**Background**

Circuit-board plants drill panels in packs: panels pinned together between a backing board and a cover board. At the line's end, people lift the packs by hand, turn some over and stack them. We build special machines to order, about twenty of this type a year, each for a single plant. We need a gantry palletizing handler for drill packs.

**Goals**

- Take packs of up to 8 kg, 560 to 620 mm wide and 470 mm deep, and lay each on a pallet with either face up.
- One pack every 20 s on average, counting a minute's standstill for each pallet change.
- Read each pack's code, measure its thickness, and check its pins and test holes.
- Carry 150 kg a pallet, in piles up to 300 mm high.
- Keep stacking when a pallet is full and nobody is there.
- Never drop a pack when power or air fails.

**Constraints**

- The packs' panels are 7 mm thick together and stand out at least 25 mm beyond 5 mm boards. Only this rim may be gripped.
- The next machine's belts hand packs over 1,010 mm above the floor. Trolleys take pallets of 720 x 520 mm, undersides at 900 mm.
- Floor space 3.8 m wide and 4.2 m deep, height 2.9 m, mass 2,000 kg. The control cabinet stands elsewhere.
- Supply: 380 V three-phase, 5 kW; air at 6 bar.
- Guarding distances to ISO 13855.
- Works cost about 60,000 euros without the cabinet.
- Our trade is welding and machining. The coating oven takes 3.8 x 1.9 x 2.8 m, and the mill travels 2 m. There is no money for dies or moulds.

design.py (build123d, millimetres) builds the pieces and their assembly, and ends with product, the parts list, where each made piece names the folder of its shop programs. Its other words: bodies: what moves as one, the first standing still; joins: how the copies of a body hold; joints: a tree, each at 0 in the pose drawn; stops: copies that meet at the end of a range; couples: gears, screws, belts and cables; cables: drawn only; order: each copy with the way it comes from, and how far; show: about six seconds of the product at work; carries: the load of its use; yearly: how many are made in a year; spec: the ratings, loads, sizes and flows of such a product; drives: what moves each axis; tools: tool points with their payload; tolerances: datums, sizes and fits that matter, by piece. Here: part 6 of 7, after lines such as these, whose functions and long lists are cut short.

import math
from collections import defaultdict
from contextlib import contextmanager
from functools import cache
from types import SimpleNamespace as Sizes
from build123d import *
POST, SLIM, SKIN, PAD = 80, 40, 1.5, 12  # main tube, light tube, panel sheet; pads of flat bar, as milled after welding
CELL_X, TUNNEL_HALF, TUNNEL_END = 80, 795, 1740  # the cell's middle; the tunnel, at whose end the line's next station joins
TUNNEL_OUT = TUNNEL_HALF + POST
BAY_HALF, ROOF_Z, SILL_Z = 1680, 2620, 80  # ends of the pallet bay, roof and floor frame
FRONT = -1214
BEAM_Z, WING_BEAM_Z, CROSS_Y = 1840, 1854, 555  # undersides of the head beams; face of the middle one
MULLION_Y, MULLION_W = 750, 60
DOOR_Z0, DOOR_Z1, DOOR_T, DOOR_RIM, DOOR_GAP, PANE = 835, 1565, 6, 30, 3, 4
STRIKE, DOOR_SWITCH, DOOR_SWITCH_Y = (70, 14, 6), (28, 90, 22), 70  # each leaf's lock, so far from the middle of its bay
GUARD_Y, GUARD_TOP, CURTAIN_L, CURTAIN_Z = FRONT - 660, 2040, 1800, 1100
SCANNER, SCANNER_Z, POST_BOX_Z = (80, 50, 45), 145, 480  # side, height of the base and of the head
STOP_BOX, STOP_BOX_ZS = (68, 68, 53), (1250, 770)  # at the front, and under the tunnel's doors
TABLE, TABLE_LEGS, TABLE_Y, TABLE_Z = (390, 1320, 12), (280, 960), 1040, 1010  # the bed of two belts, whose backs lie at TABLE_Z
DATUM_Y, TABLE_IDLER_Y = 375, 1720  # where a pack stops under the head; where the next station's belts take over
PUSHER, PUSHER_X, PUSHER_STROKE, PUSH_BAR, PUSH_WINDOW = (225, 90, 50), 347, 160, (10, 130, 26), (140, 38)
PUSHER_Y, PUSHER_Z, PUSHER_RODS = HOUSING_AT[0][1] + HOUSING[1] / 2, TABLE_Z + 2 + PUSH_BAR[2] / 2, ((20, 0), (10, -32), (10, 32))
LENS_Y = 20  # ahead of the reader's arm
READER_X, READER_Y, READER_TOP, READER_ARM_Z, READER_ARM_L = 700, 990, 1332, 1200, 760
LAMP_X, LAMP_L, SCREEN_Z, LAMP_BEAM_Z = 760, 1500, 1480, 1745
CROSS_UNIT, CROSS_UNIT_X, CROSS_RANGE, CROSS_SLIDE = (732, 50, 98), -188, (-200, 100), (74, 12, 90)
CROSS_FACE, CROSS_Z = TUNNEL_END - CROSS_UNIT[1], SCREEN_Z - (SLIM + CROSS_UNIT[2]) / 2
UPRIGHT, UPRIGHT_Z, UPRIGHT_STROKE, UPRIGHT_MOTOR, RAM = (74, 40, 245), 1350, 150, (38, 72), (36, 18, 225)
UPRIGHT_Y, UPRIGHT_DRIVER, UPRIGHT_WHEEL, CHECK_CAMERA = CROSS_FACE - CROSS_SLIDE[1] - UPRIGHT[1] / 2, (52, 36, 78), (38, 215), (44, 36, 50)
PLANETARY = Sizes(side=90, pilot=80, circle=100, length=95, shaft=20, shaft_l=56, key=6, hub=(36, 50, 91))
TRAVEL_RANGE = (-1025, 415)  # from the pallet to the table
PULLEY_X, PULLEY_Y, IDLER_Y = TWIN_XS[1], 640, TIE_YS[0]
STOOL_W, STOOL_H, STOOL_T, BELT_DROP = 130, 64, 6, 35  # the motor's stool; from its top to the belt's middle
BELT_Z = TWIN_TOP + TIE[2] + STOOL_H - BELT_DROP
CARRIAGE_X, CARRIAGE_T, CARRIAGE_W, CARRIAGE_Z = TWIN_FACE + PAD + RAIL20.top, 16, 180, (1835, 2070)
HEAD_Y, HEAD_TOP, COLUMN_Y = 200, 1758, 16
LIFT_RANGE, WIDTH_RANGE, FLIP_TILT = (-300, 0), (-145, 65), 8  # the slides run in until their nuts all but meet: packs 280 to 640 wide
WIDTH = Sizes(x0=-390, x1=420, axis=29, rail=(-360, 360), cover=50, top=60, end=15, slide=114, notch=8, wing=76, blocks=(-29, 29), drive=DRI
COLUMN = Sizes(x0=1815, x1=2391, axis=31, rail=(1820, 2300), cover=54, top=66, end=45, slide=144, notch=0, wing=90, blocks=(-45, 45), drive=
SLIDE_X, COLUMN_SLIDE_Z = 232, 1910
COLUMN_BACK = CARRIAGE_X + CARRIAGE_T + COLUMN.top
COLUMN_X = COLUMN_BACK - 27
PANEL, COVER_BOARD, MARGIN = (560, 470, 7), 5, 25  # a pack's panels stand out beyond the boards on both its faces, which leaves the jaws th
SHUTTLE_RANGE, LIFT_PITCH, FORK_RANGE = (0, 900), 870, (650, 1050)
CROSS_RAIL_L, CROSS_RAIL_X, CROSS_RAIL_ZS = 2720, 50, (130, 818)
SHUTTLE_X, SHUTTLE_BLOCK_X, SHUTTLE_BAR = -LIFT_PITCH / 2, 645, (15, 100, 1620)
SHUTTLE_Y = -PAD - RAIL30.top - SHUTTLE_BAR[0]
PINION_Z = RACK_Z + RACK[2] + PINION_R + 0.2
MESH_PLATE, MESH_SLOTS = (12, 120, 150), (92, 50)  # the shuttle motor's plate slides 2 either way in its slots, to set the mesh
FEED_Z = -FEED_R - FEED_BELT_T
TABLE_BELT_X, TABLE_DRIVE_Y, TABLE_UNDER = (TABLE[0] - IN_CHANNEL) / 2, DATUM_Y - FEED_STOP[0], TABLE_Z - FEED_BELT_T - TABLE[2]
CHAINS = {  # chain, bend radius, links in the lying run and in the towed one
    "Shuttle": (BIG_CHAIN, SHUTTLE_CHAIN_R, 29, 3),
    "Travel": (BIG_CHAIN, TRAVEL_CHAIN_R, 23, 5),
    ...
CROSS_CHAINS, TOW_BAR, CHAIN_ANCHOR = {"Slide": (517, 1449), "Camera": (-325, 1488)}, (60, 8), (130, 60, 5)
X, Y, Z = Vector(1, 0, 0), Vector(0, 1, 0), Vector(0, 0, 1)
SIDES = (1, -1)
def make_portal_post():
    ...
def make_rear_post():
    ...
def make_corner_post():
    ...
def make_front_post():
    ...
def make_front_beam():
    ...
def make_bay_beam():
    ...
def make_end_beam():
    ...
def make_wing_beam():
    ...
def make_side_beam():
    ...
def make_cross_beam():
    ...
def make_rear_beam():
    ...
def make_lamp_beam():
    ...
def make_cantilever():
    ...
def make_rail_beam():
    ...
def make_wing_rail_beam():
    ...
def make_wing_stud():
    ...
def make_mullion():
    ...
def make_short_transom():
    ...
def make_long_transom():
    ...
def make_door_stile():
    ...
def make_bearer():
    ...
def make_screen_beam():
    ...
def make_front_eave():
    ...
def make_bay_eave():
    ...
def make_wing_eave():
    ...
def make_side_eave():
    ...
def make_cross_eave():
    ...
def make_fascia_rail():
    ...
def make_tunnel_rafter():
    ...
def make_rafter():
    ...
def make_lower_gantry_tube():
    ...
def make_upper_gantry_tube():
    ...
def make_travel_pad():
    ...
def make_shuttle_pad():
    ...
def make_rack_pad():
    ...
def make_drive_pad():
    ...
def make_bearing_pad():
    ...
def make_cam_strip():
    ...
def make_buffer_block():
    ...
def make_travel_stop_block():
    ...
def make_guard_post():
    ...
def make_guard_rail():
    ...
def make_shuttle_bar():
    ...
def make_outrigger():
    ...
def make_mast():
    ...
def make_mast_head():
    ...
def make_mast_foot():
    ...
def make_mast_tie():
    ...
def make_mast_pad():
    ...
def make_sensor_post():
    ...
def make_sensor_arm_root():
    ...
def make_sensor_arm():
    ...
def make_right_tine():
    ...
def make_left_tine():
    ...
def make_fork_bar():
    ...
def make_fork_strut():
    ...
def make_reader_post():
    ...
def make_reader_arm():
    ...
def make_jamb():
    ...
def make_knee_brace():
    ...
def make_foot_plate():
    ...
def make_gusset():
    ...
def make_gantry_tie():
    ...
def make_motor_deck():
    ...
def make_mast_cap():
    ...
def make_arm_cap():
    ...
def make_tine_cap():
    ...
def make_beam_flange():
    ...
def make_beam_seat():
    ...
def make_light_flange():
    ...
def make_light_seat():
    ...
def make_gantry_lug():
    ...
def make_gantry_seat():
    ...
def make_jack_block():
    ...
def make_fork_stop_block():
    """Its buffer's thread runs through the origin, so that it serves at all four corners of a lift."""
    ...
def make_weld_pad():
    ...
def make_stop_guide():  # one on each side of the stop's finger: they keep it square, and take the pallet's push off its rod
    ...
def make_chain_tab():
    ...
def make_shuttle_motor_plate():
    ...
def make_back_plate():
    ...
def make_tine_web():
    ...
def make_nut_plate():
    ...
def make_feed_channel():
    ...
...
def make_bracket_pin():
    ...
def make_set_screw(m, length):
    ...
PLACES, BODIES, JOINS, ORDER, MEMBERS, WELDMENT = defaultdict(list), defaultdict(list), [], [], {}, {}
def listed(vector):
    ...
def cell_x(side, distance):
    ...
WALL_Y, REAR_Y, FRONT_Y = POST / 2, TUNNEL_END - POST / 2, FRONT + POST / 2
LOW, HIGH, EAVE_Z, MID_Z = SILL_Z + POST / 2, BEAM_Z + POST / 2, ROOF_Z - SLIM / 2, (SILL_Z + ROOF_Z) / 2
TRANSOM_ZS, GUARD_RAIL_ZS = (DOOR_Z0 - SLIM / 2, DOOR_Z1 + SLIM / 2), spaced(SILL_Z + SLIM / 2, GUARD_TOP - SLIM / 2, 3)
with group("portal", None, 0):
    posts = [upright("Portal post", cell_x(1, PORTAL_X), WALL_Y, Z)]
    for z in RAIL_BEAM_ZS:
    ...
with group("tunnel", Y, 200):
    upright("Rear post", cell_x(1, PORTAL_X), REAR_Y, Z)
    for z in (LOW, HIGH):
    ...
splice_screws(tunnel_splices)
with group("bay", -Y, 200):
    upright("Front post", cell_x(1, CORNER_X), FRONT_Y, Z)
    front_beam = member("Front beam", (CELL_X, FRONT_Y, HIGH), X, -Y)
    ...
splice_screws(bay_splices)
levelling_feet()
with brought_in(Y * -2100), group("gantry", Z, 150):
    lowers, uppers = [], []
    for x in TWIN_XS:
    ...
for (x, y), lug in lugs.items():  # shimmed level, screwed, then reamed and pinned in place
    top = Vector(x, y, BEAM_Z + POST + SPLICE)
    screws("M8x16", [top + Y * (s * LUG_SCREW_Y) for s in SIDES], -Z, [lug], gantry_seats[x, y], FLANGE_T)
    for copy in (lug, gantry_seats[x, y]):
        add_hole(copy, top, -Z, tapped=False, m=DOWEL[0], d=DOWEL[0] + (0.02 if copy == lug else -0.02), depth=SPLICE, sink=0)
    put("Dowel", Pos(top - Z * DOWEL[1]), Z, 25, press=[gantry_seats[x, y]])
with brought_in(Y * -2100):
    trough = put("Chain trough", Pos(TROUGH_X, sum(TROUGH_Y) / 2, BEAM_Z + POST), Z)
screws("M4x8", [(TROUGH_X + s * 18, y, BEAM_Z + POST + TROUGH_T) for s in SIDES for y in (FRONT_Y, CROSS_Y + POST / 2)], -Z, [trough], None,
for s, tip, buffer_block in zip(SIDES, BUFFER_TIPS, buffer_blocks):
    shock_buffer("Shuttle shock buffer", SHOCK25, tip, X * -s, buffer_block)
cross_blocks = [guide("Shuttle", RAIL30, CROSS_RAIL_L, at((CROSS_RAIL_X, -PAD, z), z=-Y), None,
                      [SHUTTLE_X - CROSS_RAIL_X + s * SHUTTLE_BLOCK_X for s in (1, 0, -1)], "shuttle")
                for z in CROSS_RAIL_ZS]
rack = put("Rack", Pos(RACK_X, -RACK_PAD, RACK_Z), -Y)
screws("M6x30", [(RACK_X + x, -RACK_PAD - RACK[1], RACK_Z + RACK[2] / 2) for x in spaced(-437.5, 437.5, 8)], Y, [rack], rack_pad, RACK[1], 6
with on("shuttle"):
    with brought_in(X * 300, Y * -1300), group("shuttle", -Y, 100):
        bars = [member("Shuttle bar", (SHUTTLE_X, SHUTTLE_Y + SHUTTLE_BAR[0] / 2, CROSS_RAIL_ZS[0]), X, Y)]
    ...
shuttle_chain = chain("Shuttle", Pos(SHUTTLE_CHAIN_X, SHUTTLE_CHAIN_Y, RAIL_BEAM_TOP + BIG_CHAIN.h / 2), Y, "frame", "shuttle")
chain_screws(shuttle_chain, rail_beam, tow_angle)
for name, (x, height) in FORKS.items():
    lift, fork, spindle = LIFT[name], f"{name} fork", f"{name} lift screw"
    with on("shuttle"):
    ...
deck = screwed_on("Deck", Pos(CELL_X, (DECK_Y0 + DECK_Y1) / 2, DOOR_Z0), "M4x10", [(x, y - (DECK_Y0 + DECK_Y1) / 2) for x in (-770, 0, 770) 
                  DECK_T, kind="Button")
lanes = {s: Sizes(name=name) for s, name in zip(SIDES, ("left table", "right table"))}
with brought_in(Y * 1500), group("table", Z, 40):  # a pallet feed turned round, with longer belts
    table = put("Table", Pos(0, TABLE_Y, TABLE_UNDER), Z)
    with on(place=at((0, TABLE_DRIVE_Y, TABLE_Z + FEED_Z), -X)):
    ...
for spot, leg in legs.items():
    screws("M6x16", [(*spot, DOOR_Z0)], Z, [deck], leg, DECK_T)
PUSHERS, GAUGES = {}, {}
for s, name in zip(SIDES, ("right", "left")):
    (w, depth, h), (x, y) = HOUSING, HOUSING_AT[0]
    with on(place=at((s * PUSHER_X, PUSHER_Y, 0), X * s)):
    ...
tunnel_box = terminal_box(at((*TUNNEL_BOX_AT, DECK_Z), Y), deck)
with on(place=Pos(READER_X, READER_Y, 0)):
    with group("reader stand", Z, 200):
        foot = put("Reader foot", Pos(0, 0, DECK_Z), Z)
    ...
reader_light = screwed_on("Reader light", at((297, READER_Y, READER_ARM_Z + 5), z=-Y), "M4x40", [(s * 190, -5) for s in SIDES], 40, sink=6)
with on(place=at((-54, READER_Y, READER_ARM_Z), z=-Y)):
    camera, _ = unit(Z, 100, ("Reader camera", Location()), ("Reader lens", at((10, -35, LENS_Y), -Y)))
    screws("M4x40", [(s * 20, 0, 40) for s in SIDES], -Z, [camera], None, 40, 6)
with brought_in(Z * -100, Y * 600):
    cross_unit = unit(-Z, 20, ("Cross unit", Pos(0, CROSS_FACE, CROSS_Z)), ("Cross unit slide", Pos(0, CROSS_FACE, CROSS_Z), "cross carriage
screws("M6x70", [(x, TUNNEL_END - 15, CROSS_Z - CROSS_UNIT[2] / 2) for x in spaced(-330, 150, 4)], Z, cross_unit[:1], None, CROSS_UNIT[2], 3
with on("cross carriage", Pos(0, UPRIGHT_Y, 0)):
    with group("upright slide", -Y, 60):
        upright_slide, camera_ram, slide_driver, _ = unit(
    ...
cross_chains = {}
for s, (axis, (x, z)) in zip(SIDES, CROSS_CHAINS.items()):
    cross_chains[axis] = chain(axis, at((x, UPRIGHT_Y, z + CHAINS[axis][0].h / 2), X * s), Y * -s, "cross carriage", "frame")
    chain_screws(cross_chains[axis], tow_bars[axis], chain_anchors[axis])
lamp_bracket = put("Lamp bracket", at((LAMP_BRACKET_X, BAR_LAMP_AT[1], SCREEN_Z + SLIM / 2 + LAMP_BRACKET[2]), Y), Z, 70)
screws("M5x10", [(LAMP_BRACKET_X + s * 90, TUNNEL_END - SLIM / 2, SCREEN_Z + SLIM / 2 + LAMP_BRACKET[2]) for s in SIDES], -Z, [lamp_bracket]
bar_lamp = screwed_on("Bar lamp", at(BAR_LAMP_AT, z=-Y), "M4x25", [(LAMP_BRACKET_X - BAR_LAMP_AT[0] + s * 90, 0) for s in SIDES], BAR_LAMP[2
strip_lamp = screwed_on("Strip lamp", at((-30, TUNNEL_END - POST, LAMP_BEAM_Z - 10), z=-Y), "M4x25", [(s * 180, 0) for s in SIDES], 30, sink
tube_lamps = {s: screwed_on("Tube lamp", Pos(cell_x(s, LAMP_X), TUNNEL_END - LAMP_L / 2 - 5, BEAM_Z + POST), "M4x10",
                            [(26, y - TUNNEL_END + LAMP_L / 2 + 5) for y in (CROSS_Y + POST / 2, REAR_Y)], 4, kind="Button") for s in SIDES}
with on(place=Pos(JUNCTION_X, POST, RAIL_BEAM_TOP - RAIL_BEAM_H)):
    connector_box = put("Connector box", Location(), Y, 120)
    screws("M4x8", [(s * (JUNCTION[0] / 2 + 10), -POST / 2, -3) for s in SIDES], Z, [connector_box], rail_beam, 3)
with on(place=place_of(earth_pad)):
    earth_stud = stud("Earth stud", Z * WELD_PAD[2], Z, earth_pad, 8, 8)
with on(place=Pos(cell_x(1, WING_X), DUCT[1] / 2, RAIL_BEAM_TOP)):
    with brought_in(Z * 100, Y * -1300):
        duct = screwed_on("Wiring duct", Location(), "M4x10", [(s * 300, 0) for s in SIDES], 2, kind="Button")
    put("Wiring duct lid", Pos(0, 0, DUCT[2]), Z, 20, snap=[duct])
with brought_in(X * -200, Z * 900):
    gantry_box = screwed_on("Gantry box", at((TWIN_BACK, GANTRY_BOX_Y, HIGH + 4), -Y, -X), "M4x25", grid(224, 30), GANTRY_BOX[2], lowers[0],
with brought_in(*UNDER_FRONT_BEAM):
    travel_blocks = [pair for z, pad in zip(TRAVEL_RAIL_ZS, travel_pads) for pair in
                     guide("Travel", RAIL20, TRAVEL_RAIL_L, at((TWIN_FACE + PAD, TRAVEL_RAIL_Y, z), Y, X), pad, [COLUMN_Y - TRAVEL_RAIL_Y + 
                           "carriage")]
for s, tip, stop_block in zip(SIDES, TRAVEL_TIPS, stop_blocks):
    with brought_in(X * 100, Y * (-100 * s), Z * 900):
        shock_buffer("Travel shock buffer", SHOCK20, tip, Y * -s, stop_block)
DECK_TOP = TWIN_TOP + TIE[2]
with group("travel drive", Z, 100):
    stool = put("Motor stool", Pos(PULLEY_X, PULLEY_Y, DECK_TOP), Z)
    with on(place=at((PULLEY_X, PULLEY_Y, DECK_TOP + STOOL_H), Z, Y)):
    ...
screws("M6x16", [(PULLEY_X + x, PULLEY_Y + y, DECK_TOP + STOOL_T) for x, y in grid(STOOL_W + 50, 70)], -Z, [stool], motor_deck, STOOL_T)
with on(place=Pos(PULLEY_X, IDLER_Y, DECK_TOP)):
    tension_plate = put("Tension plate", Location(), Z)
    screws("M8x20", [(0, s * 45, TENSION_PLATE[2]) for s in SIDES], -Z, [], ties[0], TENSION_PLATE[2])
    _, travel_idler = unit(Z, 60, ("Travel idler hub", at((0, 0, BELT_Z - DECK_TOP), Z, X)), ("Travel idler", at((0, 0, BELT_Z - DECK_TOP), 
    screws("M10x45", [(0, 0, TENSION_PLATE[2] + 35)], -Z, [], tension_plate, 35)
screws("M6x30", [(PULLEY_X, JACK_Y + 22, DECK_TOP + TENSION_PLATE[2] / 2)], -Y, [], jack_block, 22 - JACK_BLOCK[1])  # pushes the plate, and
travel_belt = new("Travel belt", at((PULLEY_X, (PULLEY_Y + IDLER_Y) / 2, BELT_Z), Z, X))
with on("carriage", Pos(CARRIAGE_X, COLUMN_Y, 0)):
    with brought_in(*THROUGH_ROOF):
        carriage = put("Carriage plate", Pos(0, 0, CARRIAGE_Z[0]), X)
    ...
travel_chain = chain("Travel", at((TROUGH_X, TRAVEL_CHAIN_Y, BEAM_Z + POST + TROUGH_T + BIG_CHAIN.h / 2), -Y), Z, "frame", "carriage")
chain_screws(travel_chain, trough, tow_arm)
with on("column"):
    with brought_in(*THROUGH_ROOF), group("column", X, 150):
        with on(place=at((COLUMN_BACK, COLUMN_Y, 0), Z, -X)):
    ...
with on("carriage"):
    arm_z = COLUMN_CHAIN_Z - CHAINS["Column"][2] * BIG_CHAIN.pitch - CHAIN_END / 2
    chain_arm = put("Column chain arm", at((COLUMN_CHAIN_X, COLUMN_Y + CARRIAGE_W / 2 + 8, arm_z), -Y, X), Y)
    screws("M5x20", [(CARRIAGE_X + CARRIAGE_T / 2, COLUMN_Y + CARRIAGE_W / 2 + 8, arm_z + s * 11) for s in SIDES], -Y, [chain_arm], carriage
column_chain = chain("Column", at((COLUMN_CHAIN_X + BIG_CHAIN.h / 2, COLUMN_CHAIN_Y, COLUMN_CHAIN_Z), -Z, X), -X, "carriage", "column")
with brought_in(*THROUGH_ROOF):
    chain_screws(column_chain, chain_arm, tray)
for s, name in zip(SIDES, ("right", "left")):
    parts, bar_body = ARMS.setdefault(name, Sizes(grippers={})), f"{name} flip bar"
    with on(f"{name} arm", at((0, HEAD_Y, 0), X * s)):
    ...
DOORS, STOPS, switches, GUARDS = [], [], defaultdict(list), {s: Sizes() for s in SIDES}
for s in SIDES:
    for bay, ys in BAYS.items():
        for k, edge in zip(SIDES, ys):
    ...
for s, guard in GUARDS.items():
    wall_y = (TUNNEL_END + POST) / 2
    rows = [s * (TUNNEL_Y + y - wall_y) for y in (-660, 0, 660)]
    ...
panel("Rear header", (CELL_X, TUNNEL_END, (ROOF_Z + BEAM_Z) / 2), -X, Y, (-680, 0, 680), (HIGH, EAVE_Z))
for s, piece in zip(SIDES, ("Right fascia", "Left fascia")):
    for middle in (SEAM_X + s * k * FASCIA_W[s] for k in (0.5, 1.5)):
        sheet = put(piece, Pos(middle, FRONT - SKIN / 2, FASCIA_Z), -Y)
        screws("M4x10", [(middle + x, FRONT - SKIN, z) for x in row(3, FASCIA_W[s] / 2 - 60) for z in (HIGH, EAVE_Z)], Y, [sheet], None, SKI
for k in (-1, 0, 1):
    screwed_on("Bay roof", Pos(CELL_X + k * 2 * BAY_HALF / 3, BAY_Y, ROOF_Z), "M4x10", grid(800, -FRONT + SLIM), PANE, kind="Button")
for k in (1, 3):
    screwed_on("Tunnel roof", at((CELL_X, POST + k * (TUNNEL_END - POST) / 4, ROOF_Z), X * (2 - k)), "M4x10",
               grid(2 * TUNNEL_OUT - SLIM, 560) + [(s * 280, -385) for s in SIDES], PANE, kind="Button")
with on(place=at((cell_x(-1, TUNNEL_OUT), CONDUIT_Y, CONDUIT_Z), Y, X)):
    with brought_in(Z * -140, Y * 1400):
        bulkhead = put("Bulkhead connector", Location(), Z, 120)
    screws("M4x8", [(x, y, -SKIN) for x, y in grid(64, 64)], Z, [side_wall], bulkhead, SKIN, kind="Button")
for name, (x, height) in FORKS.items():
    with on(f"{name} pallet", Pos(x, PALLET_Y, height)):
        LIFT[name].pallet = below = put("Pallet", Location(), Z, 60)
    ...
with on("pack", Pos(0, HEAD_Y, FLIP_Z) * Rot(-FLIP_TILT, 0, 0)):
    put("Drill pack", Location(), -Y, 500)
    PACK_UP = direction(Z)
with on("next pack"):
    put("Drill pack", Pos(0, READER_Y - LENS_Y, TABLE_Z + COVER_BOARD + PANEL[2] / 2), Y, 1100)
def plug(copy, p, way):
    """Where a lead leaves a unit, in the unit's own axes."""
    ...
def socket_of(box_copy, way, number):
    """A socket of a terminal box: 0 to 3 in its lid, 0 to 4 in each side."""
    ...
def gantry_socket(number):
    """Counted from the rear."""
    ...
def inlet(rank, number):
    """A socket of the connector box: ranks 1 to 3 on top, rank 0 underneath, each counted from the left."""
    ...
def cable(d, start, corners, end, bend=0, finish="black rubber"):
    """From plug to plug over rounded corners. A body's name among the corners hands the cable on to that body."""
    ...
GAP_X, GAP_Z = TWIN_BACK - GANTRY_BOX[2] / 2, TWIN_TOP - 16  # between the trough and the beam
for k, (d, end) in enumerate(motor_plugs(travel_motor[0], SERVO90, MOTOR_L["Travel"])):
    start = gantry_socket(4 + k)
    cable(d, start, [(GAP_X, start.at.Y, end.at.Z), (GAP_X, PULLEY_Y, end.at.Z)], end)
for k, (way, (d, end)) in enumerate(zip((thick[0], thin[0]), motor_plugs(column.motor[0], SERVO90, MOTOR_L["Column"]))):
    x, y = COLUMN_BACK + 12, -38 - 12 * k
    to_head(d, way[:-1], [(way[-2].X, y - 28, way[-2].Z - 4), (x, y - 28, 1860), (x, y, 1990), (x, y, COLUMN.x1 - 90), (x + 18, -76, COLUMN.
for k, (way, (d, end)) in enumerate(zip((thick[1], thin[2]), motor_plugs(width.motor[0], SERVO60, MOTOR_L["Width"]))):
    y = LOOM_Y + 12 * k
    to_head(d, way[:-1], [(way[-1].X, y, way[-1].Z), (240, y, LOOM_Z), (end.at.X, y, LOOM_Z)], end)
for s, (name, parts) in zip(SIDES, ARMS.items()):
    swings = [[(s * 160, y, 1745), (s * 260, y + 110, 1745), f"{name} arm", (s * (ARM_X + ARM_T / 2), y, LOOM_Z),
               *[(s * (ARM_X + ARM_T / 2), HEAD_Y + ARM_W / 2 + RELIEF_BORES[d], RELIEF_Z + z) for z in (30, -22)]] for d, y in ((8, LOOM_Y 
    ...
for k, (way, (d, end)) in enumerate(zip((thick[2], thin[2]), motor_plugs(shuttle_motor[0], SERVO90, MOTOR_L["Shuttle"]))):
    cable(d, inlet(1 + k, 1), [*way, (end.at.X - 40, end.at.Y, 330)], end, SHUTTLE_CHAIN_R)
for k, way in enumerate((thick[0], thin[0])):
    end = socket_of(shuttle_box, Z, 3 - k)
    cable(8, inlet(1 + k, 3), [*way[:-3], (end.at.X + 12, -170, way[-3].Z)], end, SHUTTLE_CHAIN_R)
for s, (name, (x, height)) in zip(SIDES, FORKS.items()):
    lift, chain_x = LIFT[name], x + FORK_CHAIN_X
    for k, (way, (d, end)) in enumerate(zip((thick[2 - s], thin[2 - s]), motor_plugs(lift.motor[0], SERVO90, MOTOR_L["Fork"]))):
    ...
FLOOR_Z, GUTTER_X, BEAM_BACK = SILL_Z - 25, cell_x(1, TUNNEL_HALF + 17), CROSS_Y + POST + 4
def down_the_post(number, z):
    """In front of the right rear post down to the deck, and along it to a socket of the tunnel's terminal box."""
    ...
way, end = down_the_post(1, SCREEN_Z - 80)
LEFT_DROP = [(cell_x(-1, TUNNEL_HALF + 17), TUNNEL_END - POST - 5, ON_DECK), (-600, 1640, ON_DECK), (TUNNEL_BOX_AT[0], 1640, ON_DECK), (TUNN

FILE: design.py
for s, (axis, laid) in zip(SIDES, cross_chains.items()):
    sweep = 46 if s > 0 else 30
    turn, under = laid.way[0] + X * (s * sweep), CROSS_CHAINS[axis][1] - TOW_BAR[1] - 4
    back = [(s * 110, UPRIGHT_Y, under), (turn.X - s * 150, UPRIGHT_Y, under), turn - (s * 70, 0, sweep), turn - Z * sweep, turn, *laid.way]
    if s > 0:
        way, end = down_the_post(3, laid.way[-1].Z)
        cable(6, plug(upright_slide, (UPRIGHT[0] / 2, 0, 18), X), [*back, (850, way[0][1], way[0][2]), *way], end, CHAINS[axis][1])
    else:  # it hangs in a loop that is long enough for the ram's stroke
        loop = [(-22, 1622, 1230), "cross carriage", (-58, 1630, 1230), (-58, 1650, 1400)]
        cable(4, plug(check_camera, (-10, CHECK_CAMERA[1] / 2, 25), Y), [*loop, *back, (-690, LEFT_DROP[0][1], laid.way[-1].Z), (*LEFT_DROP[0][:2], laid.way[-1].Z), *LEFT_DROP],
              socket_of(tunnel_box, Z, 3), CHAINS[axis][1])
for s, guard in GUARDS.items():
    wall_x, ends = cell_x(s, TUNNEL_OUT - SLIM - 4), [gantry_socket(k + (s > 0)) for k in (0, 2)]
    homes = [[(GAP_X + s * (4 + 8 * k), BEAM_BACK, HIGH - 20 * k), (GAP_X + s * (4 + 8 * k), BEAM_BACK, GAP_Z - 20 + 10 * k), (GAP_X, end.at.Y, GAP_Z - 20 + 10 * k)]
             for k, end in enumerate(ends)]
    cable(4, plug(tube_lamps[s], (-s * 12, BEAM_BACK + 12 - TUNNEL_END + LAMP_L / 2 + 5, 14), X * -s),
          [(cell_x(s, LAMP_X - 50), BEAM_BACK + 12, BEAM_Z + POST + 14), (cell_x(s, LAMP_X - 60), BEAM_BACK, HIGH), *homes[0]], ends[0])
    leads = [[plug(switch, (0, k * DOOR_SWITCH[1] / 2, 11), Y * k) for k in SIDES] for switch in switches[s]]
    for k, ((start, _), (_, end)) in enumerate(zip(leads, leads[1:])):
        cable(4, start, [(wall_x, MULLION_Y + y, DOOR_Z1 - 11) for y in (-60, 60) if k == 1], end)
    start = plug(switches[s][1], (s * DOOR_SWITCH[0] / 2, 0, 11), X * s)
    cable(4, start, [(wall_x - s * 10, start.at.Y + 20, TRANSOM_ZS[1] + 24), (wall_x, BEAM_BACK + 70, TRANSOM_ZS[1] + 24), (wall_x, BEAM_BACK + 70, BEAM_Z - 5),
                     (cell_x(s, TUNNEL_HALF - 30), BEAM_BACK + 20, BEAM_Z - 5), (cell_x(s, 700), BEAM_BACK, HIGH - 20), *homes[1]], ends[1])
    inside, rail_x, sill = cell_x(s, BAY_HALF - POST - 18), cell_x(s, BAY_HALF - SLIM - 5), GUARD_RAIL_ZS[0]
    outer, inner, side = (plug(button, (0, -STOP_BOX[1] / 2, 14), -Y) for button in guard.buttons)
    for k, (start, way) in enumerate((
        (plug(guard.curtain, (0, -CURTAIN_L / 2, 15), -Y), [(rail_x - s * 10, GUARD_Y, sill + 8), (rail_x, FRONT - 60, sill + 8), (inside, FRONT - 12, 300)]),
        (outer, [(outer.at.X, GUARD_Y - 24, 1100), (outer.at.X, GUARD_Y - 24, 190), (rail_x - s * 10, GUARD_Y - 30, sill), (rail_x, FRONT - 70, sill), (inside, FRONT - 24, 300)]),
        (inner, [(inner.at.X - s * 20, FRONT - 4, 1100), (inner.at.X - s * 20, FRONT - 4, 700), (inside, FRONT - 12, 600)]),
    )):
        cable(5, start, way, socket_of(guard.box, Y * -s, k))
    cable(5, plug(guard.scanner, (-s * SCANNER[0] / 2, 12, 10), X * -s), [(inside, FRONT_Y + 58, 300)], socket_of(guard.box, Y * s, 0))
    ends = [inlet(0, 3 * (s > 0)), inlet(0, 1 + (s > 0))]
    cable(8, socket_of(guard.box, Y * s, 1), [(inside, FRONT_Y + 80, 380), (inside, FRONT_Y + 80, FLOOR_Z), (inside, ends[0].at.Y, FLOOR_Z), (ends[0].at.X, ends[0].at.Y, FLOOR_Z)],
          ends[0])
    cable(5, side, [(cell_x(s, TUNNEL_OUT + 5), MULLION_Y, 640), (cell_x(s, TUNNEL_OUT + 5), MULLION_Y, FLOOR_Z), (ends[1].at.X, MULLION_Y, FLOOR_Z),
                    (ends[1].at.X, ends[1].at.Y, FLOOR_Z)], ends[1])

if __name__ == "__main__":
    assembly = Compound(children=[
        *[place * make_portal_post() for place in PLACES["Portal post"]],  # Portal post
        *[place * make_foot_plate() for place in PLACES["Foot plate"]],  # Foot plate
        *[place * make_rail_beam() for place in PLACES["Rail beam"]],  # Rail beam
        *[place * make_wing_rail_beam() for place in PLACES["Wing rail beam"]],  # Wing rail beam
        *[place * make_wing_beam() for place in PLACES["Wing beam"]],  # Wing beam
        *[place * make_corner_post() for place in PLACES["Corner post"]],  # Corner post
        *[place * make_wing_stud() for place in PLACES["Wing stud"]],  # Wing stud
        *[place * make_jamb() for place in PLACES["Jamb"]],  # Jamb
        *[place * make_wing_eave() for place in PLACES["Wing eave"]],  # Wing eave
        PLACES["Cantilever"][0] * make_cantilever(),  # Cantilever-1
        PLACES["Knee brace"][0] * make_knee_brace(),  # Knee brace-1
        *[place * make_gantry_seat() for place in PLACES["Gantry seat"]],  # Gantry seat
        *[place * make_cross_eave() for place in PLACES["Cross eave"]],  # Cross eave
        *[place * make_shuttle_pad() for place in PLACES["Shuttle pad"]],  # Shuttle pad
        PLACES["Rack pad"][0] * make_rack_pad(),  # Rack pad-1
        *[place * make_buffer_block() for place in PLACES["Buffer block"]],  # Buffer block
        *[place * make_cam_strip() for place in PLACES["Cam strip"]],  # Cam strip
        PLACES["Weld pad"][0] * make_weld_pad(),  # Weld pad-1
        *[place * make_beam_seat() for place in PLACES["Beam seat"]],  # Beam seat
        *[place * make_light_seat() for place in PLACES["Light seat"]],  # Light seat
        *[place * make_rear_post() for place in PLACES["Rear post"]],  # Rear post
        *[place * make_rear_beam() for place in PLACES["Rear beam"]],  # Rear beam
        PLACES["Screen beam"][0] * make_screen_beam(),  # Screen beam-1
        PLACES["Lamp beam"][0] * make_lamp_beam(),  # Lamp beam-1
        *[place * make_chain_anchor() for place in PLACES["Chain anchor"]],  # Chain anchor
        *[place * make_side_beam() for place in PLACES["Side beam"]],  # Side beam
        *[place * make_beam_flange() for place in PLACES["Beam flange"]],  # Beam flange

        *[place * make_side_eave() for place in PLACES["Side eave"]],  # Side eave
        *[place * make_light_flange() for place in PLACES["Light flange"]],  # Light flange
        *[place * make_door_stile() for place in PLACES["Door stile"]],  # Door stile
        *[place * make_mullion() for place in PLACES["Mullion"]],  # Mullion
        *[place * make_short_transom() for place in PLACES["Short transom"]],  # Short transom
        *[place * make_long_transom() for place in PLACES["Long transom"]],  # Long transom
        PLACES["Cross beam"][0] * make_cross_beam(),  # Cross beam-1
        *[place * make_bearer() for place in PLACES["Bearer"]],  # Bearer
        *[place * make_tunnel_rafter() for place in PLACES["Tunnel rafter"]],  # Tunnel rafter
        *[place * make_front_post() for place in PLACES["Front post"]],  # Front post
        PLACES["Front beam"][0] * make_front_beam(),  # Front beam-1
        PLACES["Fascia rail"][0] * make_fascia_rail(),  # Fascia rail-1
        PLACES["Front eave"][0] * make_front_eave(),  # Front eave-1
        *[place * make_end_beam() for place in PLACES["End beam"]],  # End beam
        *[place * make_bay_beam() for place in PLACES["Bay beam"]],  # Bay beam
        *[place * make_bay_eave() for place in PLACES["Bay eave"]],  # Bay eave
        *[place * make_rafter() for place in PLACES["Rafter"]],  # Rafter
        *[place * make_levelling_foot() for place in PLACES["Levelling foot"]],  # Levelling foot
        *[place * make_foot_nut() for place in PLACES["Foot nut"]],  # Foot nut
        *[place * make_upper_gantry_tube() for place in PLACES["Upper gantry tube"]],  # Upper gantry tube
        *[place * make_gantry_tie() for place in PLACES["Gantry tie"]],  # Gantry tie
        *[place * make_lower_gantry_tube() for place in PLACES["Lower gantry tube"]],  # Lower gantry tube
        PLACES["Gusset"][0] * make_gusset(),  # Gusset-1
        *[place * make_gantry_lug() for place in PLACES["Gantry lug"]],  # Gantry lug
        PLACES["Motor deck"][0] * make_motor_deck(),  # Motor deck-1
        PLACES["Jack block"][0] * make_jack_block(),  # Jack block-1
        *[place * make_travel_pad() for place in PLACES["Travel pad"]],  # Travel pad
        *[place * make_travel_stop_block() for place in PLACES["Travel stop block"]],  # Travel stop block
        *[place * make_dowel() for place in PLACES["Dowel"]],  # Dowel
        PLACES["Chain trough"][0] * make_chain_trough(),  # Chain trough-1
        *[place * make_shuttle_shock_buffer() for place in PLACES["Shuttle shock buffer"]],  # Shuttle shock buffer
        *[place * make_shuttle_rail() for place in PLACES["Shuttle rail"]],  # Shuttle rail
        *[place * make_shuttle_guide_block() for place in PLACES["Shuttle guide block"]],  # Shuttle guide block
        PLACES["Rack"][0] * make_rack(),  # Rack-1
        *[place * make_shuttle_bar() for place in PLACES["Shuttle bar"]],  # Shuttle bar
        *[place * make_outrigger() for place in PLACES["Outrigger"]],  # Outrigger
        *[place * make_mast() for place in PLACES["Mast"]],  # Mast
        *[place * make_mast_cap() for place in PLACES["Mast cap"]],  # Mast cap
        *[place * make_mast_head() for place in PLACES["Mast head"]],  # Mast head
        *[place * make_mast_foot() for place in PLACES["Mast foot"]],  # Mast foot
        *[place * make_drive_pad() for place in PLACES["Drive pad"]],  # Drive pad
        *[place * make_bearing_pad() for place in PLACES["Bearing pad"]],  # Bearing pad
        *[place * make_mast_pad() for place in PLACES["Mast pad"]],  # Mast pad
        *[place * make_fork_stop_block() for place in PLACES["Fork stop block"]],  # Fork stop block
        *[place * make_chain_tab() for place in PLACES["Chain tab"]],  # Chain tab
        PLACES["Mast tie"][0] * make_mast_tie(),  # Mast tie-1
        PLACES["Sensor post"][0] * make_sensor_post(),  # Sensor post-1
        PLACES["Sensor bridge"][0] * make_sensor_bridge(),  # Sensor bridge-1
        *[place * make_sensor_arm_root() for place in PLACES["Sensor arm root"]],  # Sensor arm root
        *[place * make_arm_cap() for place in PLACES["Arm cap"]],  # Arm cap
        *[place * make_sensor_arm() for place in PLACES["Sensor arm"]],  # Sensor arm
        PLACES["Tow angle"][0] * make_tow_angle(),  # Tow angle-1
        PLACES["Shuttle motor plate"][0] * make_shuttle_motor_plate(),  # Shuttle motor plate-1
        PLACES["Shuttle gearbox"][0] * make_shuttle_gearbox(),  # Shuttle gearbox-1
        PLACES["Shuttle gearbox input"][0] * make_shuttle_gearbox_input(),  # Shuttle gearbox input-1
        PLACES["Shuttle gearbox output"][0] * make_shuttle_gearbox_output(),  # Shuttle gearbox output-1
        PLACES["Shuttle motor"][0] * make_shuttle_motor(),  # Shuttle motor-1
        PLACES["Shuttle motor shaft"][0] * make_shuttle_motor_shaft(),  # Shuttle motor shaft-1
        PLACES["Pinion"][0] * make_pinion(),  # Pinion-1
        *[place * make_photo_sensor() for place in PLACES["Photo sensor"]],  # Photo sensor
        *[place * make_terminal_box() for place in PLACES["Terminal box"]],  # Terminal box
        *[place * make_sensor_bracket() for place in PLACES["Sensor bracket"]],  # Sensor bracket
        *[place * make_clamp_knob() for place in PLACES["Clamp knob"]],  # Clamp knob
        *[place * make_bracket_pin() for place in PLACES["Bracket pin"]],  # Bracket pin
        *[place * make_knob() for place in PLACES["Knob"]],  # Knob
        *[place * make_buffer() for place in PLACES["Buffer"]],  # Buffer
        *[place * make_limit_switch() for place in PLACES["Limit switch"]],  # Limit switch
        PLACES["Shuttle chain run"][0] * make_shuttle_chain_run(),  # Shuttle chain run-1
        PLACES["Shuttle chain loop"][0] * make_shuttle_chain_loop(),  # Shuttle chain loop-1
        *[place * make_fork_rail() for place in PLACES["Fork rail"]],  # Fork rail
        *[place * make_fork_guide_block() for place in PLACES["Fork guide block"]],  # Fork guide block
        *[place * make_fork_ball_screw() for place in PLACES["Fork ball screw"]],  # Fork ball screw
        *[place * make_fork_ball_nut() for place in PLACES["Fork ball nut"]],  # Fork ball nut
        *[place * make_fork_bearing_housing() for place in PLACES["Fork bearing housing"]],  # Fork bearing housing
        *[place * make_outer_ring_3205() for place in PLACES["Outer ring 3205"]],  # Outer ring 3205
        *[place * make_inner_ring_3205() for place in PLACES["Inner ring 3205"]],  # Inner ring 3205
        *[place * make_fork_retainer() for place in PLACES["Fork retainer"]],  # Fork retainer
        *[place * make_fork_lock_nut() for place in PLACES["Fork lock nut"]],  # Fork lock nut
        *[place * make_fork_coupling() for place in PLACES["Fork coupling"]],  # Fork coupling
        *[place * make_top_bearing_housing() for place in PLACES["Top bearing housing"]],  # Top bearing housing
        *[place * make_outer_ring_6204() for place in PLACES["Outer ring 6204"]],  # Outer ring 6204
        *[place * make_inner_ring_6204() for place in PLACES["Inner ring 6204"]],  # Inner ring 6204
        *[place * make_fork_motor_plate() for place in PLACES["Fork motor plate"]],  # Fork motor plate
        *[place * make_fork_motor() for place in PLACES["Fork motor"]],  # Fork motor
        *[place * make_fork_motor_shaft() for place in PLACES["Fork motor shaft"]],  # Fork motor shaft
        *[place * make_fork_bar() for place in PLACES["Fork bar"]],  # Fork bar
        *[place * make_fork_strut() for place in PLACES["Fork strut"]],  # Fork strut
        *[place * make_nut_plate() for place in PLACES["Nut plate"]],  # Nut plate
        *[place * make_pallet_sensor_tab() for place in PLACES["Pallet sensor tab"]],  # Pallet sensor tab
        *[place * make_back_plate() for place in PLACES["Back plate"]],  # Back plate
        *[place * make_right_tine() for place in PLACES["Right tine"]],  # Right tine
        *[place * make_tine_web() for place in PLACES["Tine web"]],  # Tine web
        *[place * make_tine_cap() for place in PLACES["Tine cap"]],  # Tine cap
        *[place * make_feed_channel() for place in PLACES["Feed channel"]],  # Feed channel
        *[place * make_nose_clevis() for place in PLACES["Nose clevis"]],  # Nose clevis
        *[place * make_stop_guide() for place in PLACES["Stop guide"]],  # Stop guide
        *[place * make_left_tine() for place in PLACES["Left tine"]],  # Left tine
        *[place * make_feed_shaft() for place in PLACES["Feed shaft"]],  # Feed shaft
        *[place * make_feed_key() for place in PLACES["Feed key"]],  # Feed key
        *[place * make_feed_motor() for place in PLACES["Feed motor"]],  # Feed motor
        *[place * make_feed_motor_output() for place in PLACES["Feed motor output"]],  # Feed motor output
        *[place * make_left_feed_plate() for place in PLACES["Left feed plate"]],  # Left feed plate
        *[place * make_outer_ring_6002() for place in PLACES["Outer ring 6002"]],  # Outer ring 6002
        *[place * make_inner_ring_6002() for place in PLACES["Inner ring 6002"]],  # Inner ring 6002
        *[place * make_key() for place in PLACES["Key"]],  # Key
        *[place * make_feed_pulley() for place in PLACES["Feed pulley"]],  # Feed pulley
        *[place * make_right_feed_plate() for place in PLACES["Right feed plate"]],  # Right feed plate
        *[place * make_wear_strip() for place in PLACES["Wear strip"]],  # Wear strip
        *[place * make_feed_idler_hub() for place in PLACES["Feed idler hub"]],  # Feed idler hub
        *[place * make_feed_idler() for place in PLACES["Feed idler"]],  # Feed idler
        *[place * make_feed_belt() for place in PLACES["Feed belt"]],  # Feed belt
        *[place * make_axle_pin() for place in PLACES["Axle pin"]],  # Axle pin
        *[place * make_nose_roller() for place in PLACES["Nose roller"]],  # Nose roller
        *[place * make_roller_angle() for place in PLACES["Roller angle"]],  # Roller angle
        *[place * make_side_roller() for place in PLACES["Side roller"]],  # Side roller
        *[place * make_nylon_nut(8) for place in PLACES["Nylon nut M8"]],  # Nylon nut M8
        *[place * make_nose_block() for place in PLACES["Nose block"]],  # Nose block
        *[place * make_nose_bracket() for place in PLACES["Nose bracket"]],  # Nose bracket
        *[place * make_nose_sensor() for place in PLACES["Nose sensor"]],  # Nose sensor
        *[place * make_nose_sensor_cap() for place in PLACES["Nose sensor cap"]],  # Nose sensor cap
        *[place * make_stop_cylinder() for place in PLACES["Stop cylinder"]],  # Stop cylinder
        *[place * make_stop_rod() for place in PLACES["Stop rod"]],  # Stop rod
        *[place * make_pallet_stop() for place in PLACES["Pallet stop"]],  # Pallet stop
        *[place * make_stop_finger() for place in PLACES["Stop finger"]],  # Stop finger
        *[place * make_left_roller_angle() for place in PLACES["Left roller angle"]],  # Left roller angle
        *[place * make_air_valve() for place in PLACES["Air valve"]],  # Air valve
        *[place * make_fork_chain_run() for place in PLACES["Fork chain run"]],  # Fork chain run
        *[place * make_fork_chain_loop() for place in PLACES["Fork chain loop"]],  # Fork chain loop
        PLACES["Deck"][0] * make_deck(),  # Deck-1
        PLACES["Table"][0] * make_table(),  # Table-1
        *[place * make_table_hanger() for place in PLACES["Table hanger"]],  # Table hanger
        PLACES["Table shaft"][0] * make_table_shaft(),  # Table shaft-1
        *[place * make_idler_plate() for place in PLACES["Idler plate"]],  # Idler plate
        *[place * make_table_belt() for place in PLACES["Table belt"]],  # Table belt
        *[place * make_table_leg() for place in PLACES["Table leg"]],  # Table leg
        *[place * make_centring_cylinder() for place in PLACES["Centring cylinder"]],  # Centring cylinder
        *[place * make_centring_cylinder_rod() for place in PLACES["Centring cylinder rod"]],  # Centring cylinder rod
        *[place * make_push_bar() for place in PLACES["Push bar"]],  # Push bar
        PLACES["Sloping hood"][0] * make_sloping_hood(),  # Sloping hood-1
        *[place * make_sloping_cheek() for place in PLACES["Sloping cheek"]],  # Sloping cheek
        *[place * make_throat_apron() for place in PLACES["Throat apron"]],  # Throat apron
        *[place * make_housing_grommet() for place in PLACES["Housing grommet"]],  # Housing grommet
        *[place * make_gauge_frame() for place in PLACES["Gauge frame"]],  # Gauge frame
        *[place * make_laser_gauge() for place in PLACES["Laser gauge"]],  # Laser gauge
        *[place * make_throat_hood() for place in PLACES["Throat hood"]],  # Throat hood
        *[place * make_throat_cheek() for place in PLACES["Throat cheek"]],  # Throat cheek
        PLACES["Housing wall"][0] * make_housing_wall(),  # Housing wall-1
        PLACES["Housing top"][0] * make_housing_top(),  # Housing top-1
        PLACES["Reader foot"][0] * make_reader_foot(),  # Reader foot-1
        PLACES["Reader post"][0] * make_reader_post(),  # Reader post-1
        PLACES["Reader cap"][0] * make_reader_cap(),  # Reader cap-1
        PLACES["Reader arm"][0] * make_reader_arm(),  # Reader arm-1
        *[place * make_nylon_nut(6) for place in PLACES["Nylon nut M6"]],  # Nylon nut M6
        PLACES["Camera interface"][0] * make_camera_interface(),  # Camera interface-1
        PLACES["Light controller"][0] * make_light_controller(),  # Light controller-1
        PLACES["Reader light"][0] * make_reader_light(),  # Reader light-1
        PLACES["Reader camera"][0] * make_reader_camera(),  # Reader camera-1
        PLACES["Reader lens"][0] * make_reader_lens(),  # Reader lens-1
        PLACES["Cross unit"][0] * make_cross_unit(),  # Cross unit-1
        PLACES["Cross unit slide"][0] * make_cross_unit_slide(),  # Cross unit slide-1
        PLACES["Upright slide"][0] * make_upright_slide(),  # Upright slide-1
        PLACES["Upright slide ram"][0] * make_upright_slide_ram(),  # Upright slide ram-1
        PLACES["Upright slide driver"][0] * make_upright_slide_driver(),  # Upright slide driver-1
        PLACES["Upright slide wheel"][0] * make_upright_slide_wheel(),  # Upright slide wheel-1
        PLACES["Check camera"][0] * make_check_camera(),  # Check camera-1
        PLACES["Slide tow bar"][0] * make_slide_tow_bar(),  # Slide tow bar-1
        PLACES["Camera tow bar"][0] * make_camera_tow_bar(),  # Camera tow bar-1
        PLACES["Slide chain run"][0] * make_slide_chain_run(),  # Slide chain run-1
        PLACES["Slide chain loop"][0] * make_slide_chain_loop(),  # Slide chain loop-1
        PLACES["Camera chain run"][0] * make_camera_chain_run(),  # Camera chain run-1
        PLACES["Camera chain loop"][0] * make_camera_chain_loop(),  # Camera chain loop-1
        PLACES["Lamp bracket"][0] * make_lamp_bracket(),  # Lamp bracket-1
        PLACES["Bar lamp"][0] * make_bar_lamp(),  # Bar lamp-1
        PLACES["Strip lamp"][0] * make_strip_lamp(),  # Strip lamp-1
        *[place * make_tube_lamp() for place in PLACES["Tube lamp"]],  # Tube lamp
        PLACES["Connector box"][0] * make_connector_box(),  # Connector box-1
        PLACES["Earth stud"][0] * make_earth_stud(),  # Earth stud-1
        PLACES["Wiring duct"][0] * make_wiring_duct(),  # Wiring duct-1
        PLACES["Wiring duct lid"][0] * make_wiring_duct_lid(),  # Wiring duct lid-1
        PLACES["Gantry box"][0] * make_gantry_box(),  # Gantry box-1
        *[place * make_travel_rail() for place in PLACES["Travel rail"]],  # Travel rail
        *[place * make_travel_guide_block() for place in PLACES["Travel guide block"]],  # Travel guide block
        *[place * make_travel_shock_buffer() for place in PLACES["Travel shock buffer"]],  # Travel shock buffer
        PLACES["Motor stool"][0] * make_motor_stool(),  # Motor stool-1
        PLACES["Travel gearbox"][0] * make_travel_gearbox(),  # Travel gearbox-1
        PLACES["Travel gearbox input"][0] * make_travel_gearbox_input(),  # Travel gearbox input-1
        PLACES["Travel gearbox output"][0] * make_travel_gearbox_output(),  # Travel gearbox output-1
        PLACES["Travel motor"][0] * make_travel_motor(),  # Travel motor-1
        PLACES["Travel motor shaft"][0] * make_travel_motor_shaft(),  # Travel motor shaft-1
        PLACES["Travel pulley"][0] * make_travel_pulley(),  # Travel pulley-1
        PLACES["Tension plate"][0] * make_tension_plate(),  # Tension plate-1
        PLACES["Travel idler hub"][0] * make_travel_idler_hub(),  # Travel idler hub-1
        PLACES["Travel idler"][0] * make_travel_idler(),  # Travel idler-1
        PLACES["Travel belt"][0] * make_travel_belt(),  # Travel belt-1
        PLACES["Carriage plate"][0] * make_carriage_plate(),  # Carriage plate-1
        PLACES["Belt anchor"][0] * make_belt_anchor(),  # Belt anchor-1
        PLACES["Belt clamp"][0] * make_belt_clamp(),  # Belt clamp-1
        PLACES["Tow arm"][0] * make_tow_arm(),  # Tow arm-1
        PLACES["Travel chain run"][0] * make_travel_chain_run(),  # Travel chain run-1
        PLACES["Travel chain loop"][0] * make_travel_chain_loop(),  # Travel chain loop-1
        PLACES["Column base"][0] * make_column_base(),  # Column base-1
        *[place * make_column_rail() for place in PLACES["Column rail"]],  # Column rail
        *[place * make_column_guide_block() for place in PLACES["Column guide block"]],  # Column guide block
        PLACES["Column ball screw"][0] * make_column_ball_screw(),  # Column ball screw-1
        PLACES["Column ball nut"][0] * make_column_ball_nut(),  # Column ball nut-1
        PLACES["Column slide"][0] * make_column_slide(),  # Column slide-1
        PLACES["Column bearing housing"][0] * make_column_bearing_housing(),  # Column bearing housing-1
        PLACES["Outer ring 3002"][0] * make_outer_ring_3002(),  # Outer ring 3002-1
        PLACES["Inner ring 3002"][0] * make_inner_ring_3002(),  # Inner ring 3002-1
        PLACES["Column retainer"][0] * make_column_retainer(),  # Column retainer-1
        *[place * make_module_bumper() for place in PLACES["Module bumper"]],  # Module bumper
        PLACES["Column lock nut"][0] * make_column_lock_nut(),  # Column lock nut-1
        PLACES["Column coupling"][0] * make_column_coupling(),  # Column coupling-1
        PLACES["Column end plate"][0] * make_column_end_plate(),  # Column end plate-1
        PLACES["Column motor plate"][0] * make_column_motor_plate(),  # Column motor plate-1
        PLACES["Column motor"][0] * make_column_motor(),  # Column motor-1
        PLACES["Column motor shaft"][0] * make_column_motor_shaft(),  # Column motor shaft-1
        PLACES["Column cover"][0] * make_column_cover(),  # Column cover-1
        *[place * make_head_cheek() for place in PLACES["Head cheek"]],  # Head cheek
        PLACES["Head plate"][0] * make_head_plate(),  # Head plate-1
        PLACES["Air filter"][0] * make_air_filter(),  # Air filter-1
        PLACES["Cable tray"][0] * make_cable_tray(),  # Cable tray-1
        PLACES["Tray grommet"][0] * make_tray_grommet(),  # Tray grommet-1
        PLACES["Width base"][0] * make_width_base(),  # Width base-1
        *[place * make_width_rail() for place in PLACES["Width rail"]],  # Width rail
        *[place * make_width_guide_block() for place in PLACES["Width guide block"]],  # Width guide block
        PLACES["Width ball screw"][0] * make_width_ball_screw(),  # Width ball screw-1
        *[place * make_width_ball_nut() for place in PLACES["Width ball nut"]],  # Width ball nut
        *[place * make_width_slide() for place in PLACES["Width slide"]],  # Width slide
        PLACES["Width bearing housing"][0] * make_width_bearing_housing(),  # Width bearing housing-1
        PLACES["Outer ring 3001"][0] * make_outer_ring_3001(),  # Outer ring 3001-1
        PLACES["Inner ring 3001"][0] * make_inner_ring_3001(),  # Inner ring 3001-1
        PLACES["Width retainer"][0] * make_width_retainer(),  # Width retainer-1
        PLACES["Width lock nut"][0] * make_width_lock_nut(),  # Width lock nut-1
        PLACES["Width coupling"][0] * make_width_coupling(),  # Width coupling-1
        PLACES["Width end plate"][0] * make_width_end_plate(),  # Width end plate-1
        PLACES["Outer ring 6000"][0] * make_outer_ring_6000(),  # Outer ring 6000-1
        PLACES["Inner ring 6000"][0] * make_inner_ring_6000(),  # Inner ring 6000-1
        PLACES["Width motor plate"][0] * make_width_motor_plate(),  # Width motor plate-1
        PLACES["Width motor"][0] * make_width_motor(),  # Width motor-1
        PLACES["Width motor shaft"][0] * make_width_motor_shaft(),  # Width motor shaft-1
        PLACES["Width motor encoder"][0] * make_width_motor_encoder(),  # Width motor encoder-1
        PLACES["Width cover"][0] * make_width_cover(),  # Width cover-1
        PLACES["Cable tie"][0] * make_cable_tie(),  # Cable tie-1
        PLACES["Width stop"][0] * make_width_stop(),  # Width stop-1
        PLACES["Column chain arm"][0] * make_column_chain_arm(),  # Column chain arm-1
        PLACES["Column chain run"][0] * make_column_chain_run(),  # Column chain run-1
        PLACES["Column chain loop"][0] * make_column_chain_loop(),  # Column chain loop-1
        *[place * make_arm() for place in PLACES["Arm"]],  # Arm
        *[place * make_arm_top() for place in PLACES["Arm top"]],  # Arm top
        *[place * make_stay() for place in PLACES["Stay"]],  # Stay
        *[place * make_grommet() for place in PLACES["Grommet"]],  # Grommet
        *[place * make_cable_clamp() for place in PLACES["Cable clamp"]],  # Cable clamp
        *[place * make_flip_housing() for place in PLACES["Flip housing"]],  # Flip housing
        *[place * make_stub_shaft() for place in PLACES["Stub shaft"]],  # Stub shaft
        *[place * make_circlip() for place in PLACES["Circlip"]],  # Circlip
        PLACES["Lying flip motor"][0] * make_lying_flip_motor(),  # Lying flip motor-1
        PLACES["Lying flip motor output"][0] * make_lying_flip_motor_output(),  # Lying flip motor output-1
        PLACES["Lying flip motor rotor"][0] * make_lying_flip_motor_rotor(),  # Lying flip motor rotor-1
        *[place * make_flip_bar() for place in PLACES["Flip bar"]],  # Flip bar
        *[place * make_bar_grommet() for place in PLACES["Bar grommet"]],  # Bar grommet
        *[place * make_gripper() for place in PLACES["Gripper"]],  # Gripper
        *[place * make_gripper_finger() for place in PLACES["Gripper finger"]],  # Gripper finger
        *[place * make_jaw() for place in PLACES["Jaw"]],  # Jaw
        *[place * make_jaw_pad() for place in PLACES["Jaw pad"]],  # Jaw pad

        *[place * make_fence_block() for place in PLACES["Fence block"]],  # Fence block
        *[place * make_fence_pin() for place in PLACES["Fence pin"]],  # Fence pin
        *[place * make_edge_fence() for place in PLACES["Edge fence"]],  # Edge fence
        PLACES["Flip motor"][0] * make_flip_motor(),  # Flip motor-1
        PLACES["Flip motor output"][0] * make_flip_motor_output(),  # Flip motor output-1
        PLACES["Flip motor rotor"][0] * make_flip_motor_rotor(),  # Flip motor rotor-1
        *[place * make_door_switch() for place in PLACES["Door switch"]],  # Door switch
        *[place * make_short_door_frame() for place in PLACES["Short door frame"]],  # Short door frame
        *[place * make_short_door_pane() for place in PLACES["Short door pane"]],  # Short door pane
        *[place * make_door_strike() for place in PLACES["Door strike"]],  # Door strike
        *[place * make_hinge_post_leaf() for place in PLACES["Hinge post leaf"]],  # Hinge post leaf
        *[place * make_hinge_door_leaf() for place in PLACES["Hinge door leaf"]],  # Hinge door leaf
        *[place * make_long_door_frame() for place in PLACES["Long door frame"]],  # Long door frame
        *[place * make_long_door_pane() for place in PLACES["Long door pane"]],  # Long door pane
        *[place * make_lower_side_wall() for place in PLACES["Lower side wall"]],  # Lower side wall
        PLACES["Right side wall"][0] * make_right_side_wall(),  # Right side wall-1
        *[place * make_wall_rib() for place in PLACES["Wall rib"]],  # Wall rib
        *[place * make_wing_wall() for place in PLACES["Wing wall"]],  # Wing wall
        *[place * make_wall_stiffener() for place in PLACES["Wall stiffener"]],  # Wall stiffener
        *[place * make_end_wall() for place in PLACES["End wall"]],  # End wall
        *[place * make_end_window() for place in PLACES["End window"]],  # End window
        *[place * make_safety_scanner() for place in PLACES["Safety scanner"]],  # Safety scanner
        *[place * make_guard_post() for place in PLACES["Guard post"]],  # Guard post
        *[place * make_guard_rail() for place in PLACES["Guard rail"]],  # Guard rail
        *[place * make_emergency_stop() for place in PLACES["Emergency stop"]],  # Emergency stop
        *[place * make_emergency_stop_button() for place in PLACES["Emergency stop button"]],  # Emergency stop button
        *[place * make_light_curtain() for place in PLACES["Light curtain"]],  # Light curtain
        *[place * make_guard_pane() for place in PLACES["Guard pane"]],  # Guard pane
        PLACES["Left side wall"][0] * make_left_side_wall(),  # Left side wall-1
        PLACES["Rear header"][0] * make_rear_header(),  # Rear header-1
        *[place * make_right_fascia() for place in PLACES["Right fascia"]],  # Right fascia
        *[place * make_left_fascia() for place in PLACES["Left fascia"]],  # Left fascia
        *[place * make_bay_roof() for place in PLACES["Bay roof"]],  # Bay roof
        *[place * make_tunnel_roof() for place in PLACES["Tunnel roof"]],  # Tunnel roof
        PLACES["Bulkhead connector"][0] * make_bulkhead_connector(),  # Bulkhead connector-1
        *[place * make_pallet() for place in PLACES["Pallet"]],  # Pallet
        *[place * make_pack_tier() for place in PLACES["Pack tier"]],  # Pack tier
        PLACES["Entry sheet"][0] * make_entry_sheet(),  # Entry sheet-1
        *[place * make_drill_pack() for place in PLACES["Drill pack"]],  # Drill pack
        *[place * make_button_screw(4, 8) for place in PLACES["Button screw M4x8"]],  # Button screw M4x8
        *[place * make_button_screw(4, 10) for place in PLACES["Button screw M4x10"]],  # Button screw M4x10
        *[place * make_button_screw(4, 16) for place in PLACES["Button screw M4x16"]],  # Button screw M4x16
        *[place * make_cap_screw(3, 8) for place in PLACES["Cap screw M3x8"]],  # Cap screw M3x8
        *[place * make_cap_screw(3, 14) for place in PLACES["Cap screw M3x14"]],  # Cap screw M3x14
        *[place * make_cap_screw(3, 25) for place in PLACES["Cap screw M3x25"]],  # Cap screw M3x25
        *[place * make_cap_screw(4, 8) for place in PLACES["Cap screw M4x8"]],  # Cap screw M4x8
        *[place * make_cap_screw(4, 10) for place in PLACES["Cap screw M4x10"]],  # Cap screw M4x10
        *[place * make_cap_screw(4, 12) for place in PLACES["Cap screw M4x12"]],  # Cap screw M4x12
        *[place * make_cap_screw(4, 14) for place in PLACES["Cap screw M4x14"]],  # Cap screw M4x14
        *[place * make_cap_screw(4, 20) for place in PLACES["Cap screw M4x20"]],  # Cap screw M4x20
        *[place * make_cap_screw(4, 25) for place in PLACES["Cap screw M4x25"]],  # Cap screw M4x25
        *[place * make_cap_screw(4, 40) for place in PLACES["Cap screw M4x40"]],  # Cap screw M4x40
        *[place * make_cap_screw(4, 50) for place in PLACES["Cap screw M4x50"]],  # Cap screw M4x50
        *[place * make_cap_screw(5, 10) for place in PLACES["Cap screw M5x10"]],  # Cap screw M5x10
        *[place * make_cap_screw(5, 12) for place in PLACES["Cap screw M5x12"]],  # Cap screw M5x12
        *[place * make_cap_screw(5, 16) for place in PLACES["Cap screw M5x16"]],  # Cap screw M5x16
        *[place * make_cap_screw(5, 20) for place in PLACES["Cap screw M5x20"]],  # Cap screw M5x20
        *[place * make_cap_screw(5, 45) for place in PLACES["Cap screw M5x45"]],  # Cap screw M5x45
        *[place * make_cap_screw(5, 55) for place in PLACES["Cap screw M5x55"]],  # Cap screw M5x55
        *[place * make_cap_screw(6, 10) for place in PLACES["Cap screw M6x10"]],  # Cap screw M6x10
        *[place * make_cap_screw(6, 16) for place in PLACES["Cap screw M6x16"]],  # Cap screw M6x16
        *[place * make_cap_screw(6, 20) for place in PLACES["Cap screw M6x20"]],  # Cap screw M6x20
        *[place * make_cap_screw(6, 25) for place in PLACES["Cap screw M6x25"]],  # Cap screw M6x25
        *[place * make_cap_screw(6, 30) for place in PLACES["Cap screw M6x30"]],  # Cap screw M6x30
        *[place * make_cap_screw(6, 40) for place in PLACES["Cap screw M6x40"]],  # Cap screw M6x40
        *[place * make_cap_screw(6, 45) for place in PLACES["Cap screw M6x45"]],  # Cap screw M6x45
        *[place * make_cap_screw(6, 55) for place in PLACES["Cap screw M6x55"]],  # Cap screw M6x55
        *[place * make_cap_screw(6, 70) for place in PLACES["Cap screw M6x70"]],  # Cap screw M6x70
        *[place * make_cap_screw(8, 16) for place in PLACES["Cap screw M8x16"]],  # Cap screw M8x16
        *[place * make_cap_screw(8, 20) for place in PLACES["Cap screw M8x20"]],  # Cap screw M8x20
        *[place * make_cap_screw(8, 25) for place in PLACES["Cap screw M8x25"]],  # Cap screw M8x25
        *[place * make_cap_screw(8, 35) for place in PLACES["Cap screw M8x35"]],  # Cap screw M8x35
        *[place * make_cap_screw(10, 25) for place in PLACES["Cap screw M10x25"]],  # Cap screw M10x25
        PLACES["Cap screw M10x45"][0] * make_cap_screw(10, 45),  # Cap screw M10x45-1
        *[place * make_set_screw(4, 5) for place in PLACES["Set screw M4x5"]],  # Set screw M4x5
        *[place * make_set_screw(4, 8) for place in PLACES["Set screw M4x8"]],  # Set screw M4x8
    ])


def slide(name, base, body, axis, limits, where, **more):
    return {"name": name, "type": "slide", "on": base, "moves": body, "at": list(where), "axis": listed(axis), "range": list(limits), **more}


def spin(body, base, axis, where):
    return {"name": body, "type": "hinge", "on": base, "moves": body, "at": list(where), "axis": listed(axis)}


def drive(joint, by, rated, peak, speed, brake=False):
    return {"joint": joint, "by": list(by), "rated": rated, "peak": peak, "speed": speed, "brake": brake}


def geared(follows, leads, ratio, *between):
    return {"follows": follows, "drive": leads, "ratio": ratio, "between": list(between), "unit": True}


TO_DATUM, BELT_A_TURN = READER_Y - LENS_Y - DATUM_Y - PANEL[1] / 2, 80
joints = [
    slide("travel", "frame", "carriage", Y, TRAVEL_RANGE, (CARRIAGE_X, COLUMN_Y, COLUMN_SLIDE_Z)),
    spin("travel pulley", "frame", Z, (PULLEY_X, PULLEY_Y, BELT_Z)),
    spin("travel rotor", "frame", Z, (PULLEY_X, PULLEY_Y, DECK_TOP + STOOL_H + PLANETARY.length)),
    spin("travel idler", "frame", Z, (PULLEY_X, IDLER_Y, BELT_Z)),
    slide("head lift", "carriage", "column", Z, LIFT_RANGE, (COLUMN_X, COLUMN_Y, COLUMN_SLIDE_Z)),
    spin("column screw", "column", Z, (COLUMN_BACK - COLUMN.axis, COLUMN_Y, shoulder(COLUMN))),
    slide("width", "column", "right arm", X, WIDTH_RANGE, (SLIDE_X, HEAD_Y, HEAD_TOP - WIDTH.axis)),
    slide("left width", "column", "left arm", -X, WIDTH_RANGE, (-SLIDE_X, HEAD_Y, HEAD_TOP - WIDTH.axis)),
    spin("width screw", "column", X, (shoulder(WIDTH), HEAD_Y, HEAD_TOP - WIDTH.axis)),
    slide("shuttle", "frame", "shuttle", X, SHUTTLE_RANGE, (SHUTTLE_X, SHUTTLE_Y, CROSS_RAIL_ZS[1])),
    spin("shuttle pinion", "shuttle", Y, (SHUTTLE_X, SHUTTLE_Y, PINION_Z)),
    spin("shuttle rotor", "shuttle", Y, (SHUTTLE_X, SHUTTLE_Y - MESH_PLATE[0] - PLANETARY.length, PINION_Z)),
    slide("camera traverse", "frame", "cross carriage", X, CROSS_RANGE, (0, CROSS_FACE, CROSS_Z)),
    slide("camera lift", "cross carriage", "camera ram", Z, (-UPRIGHT_STROKE, 0), (0, UPRIGHT_Y, UPRIGHT_Z)),
    *[slide(f"{name} centring", "frame", f"{name} pusher", X * -s, (0, PUSHER_STROKE), (s * PUSHER_X, PUSHER_Y, PUSHER_Z)) for s, name in zip(SIDES, PUSHERS)],
    slide("next pack", "frame", "next pack", -Y, (0, TO_DATUM), (0, READER_Y - LENS_Y, TABLE_Z), loose=True),  # it only lies on the belts
    spin("table shaft", "frame", X, (0, TABLE_DRIVE_Y, TABLE_Z + FEED_Z)),
    *[spin(f"{parts.name} idler", "frame", X, (-s * TABLE_BELT_X, TABLE_IDLER_Y, TABLE_Z + FEED_Z)) for s, parts in lanes.items()],
]
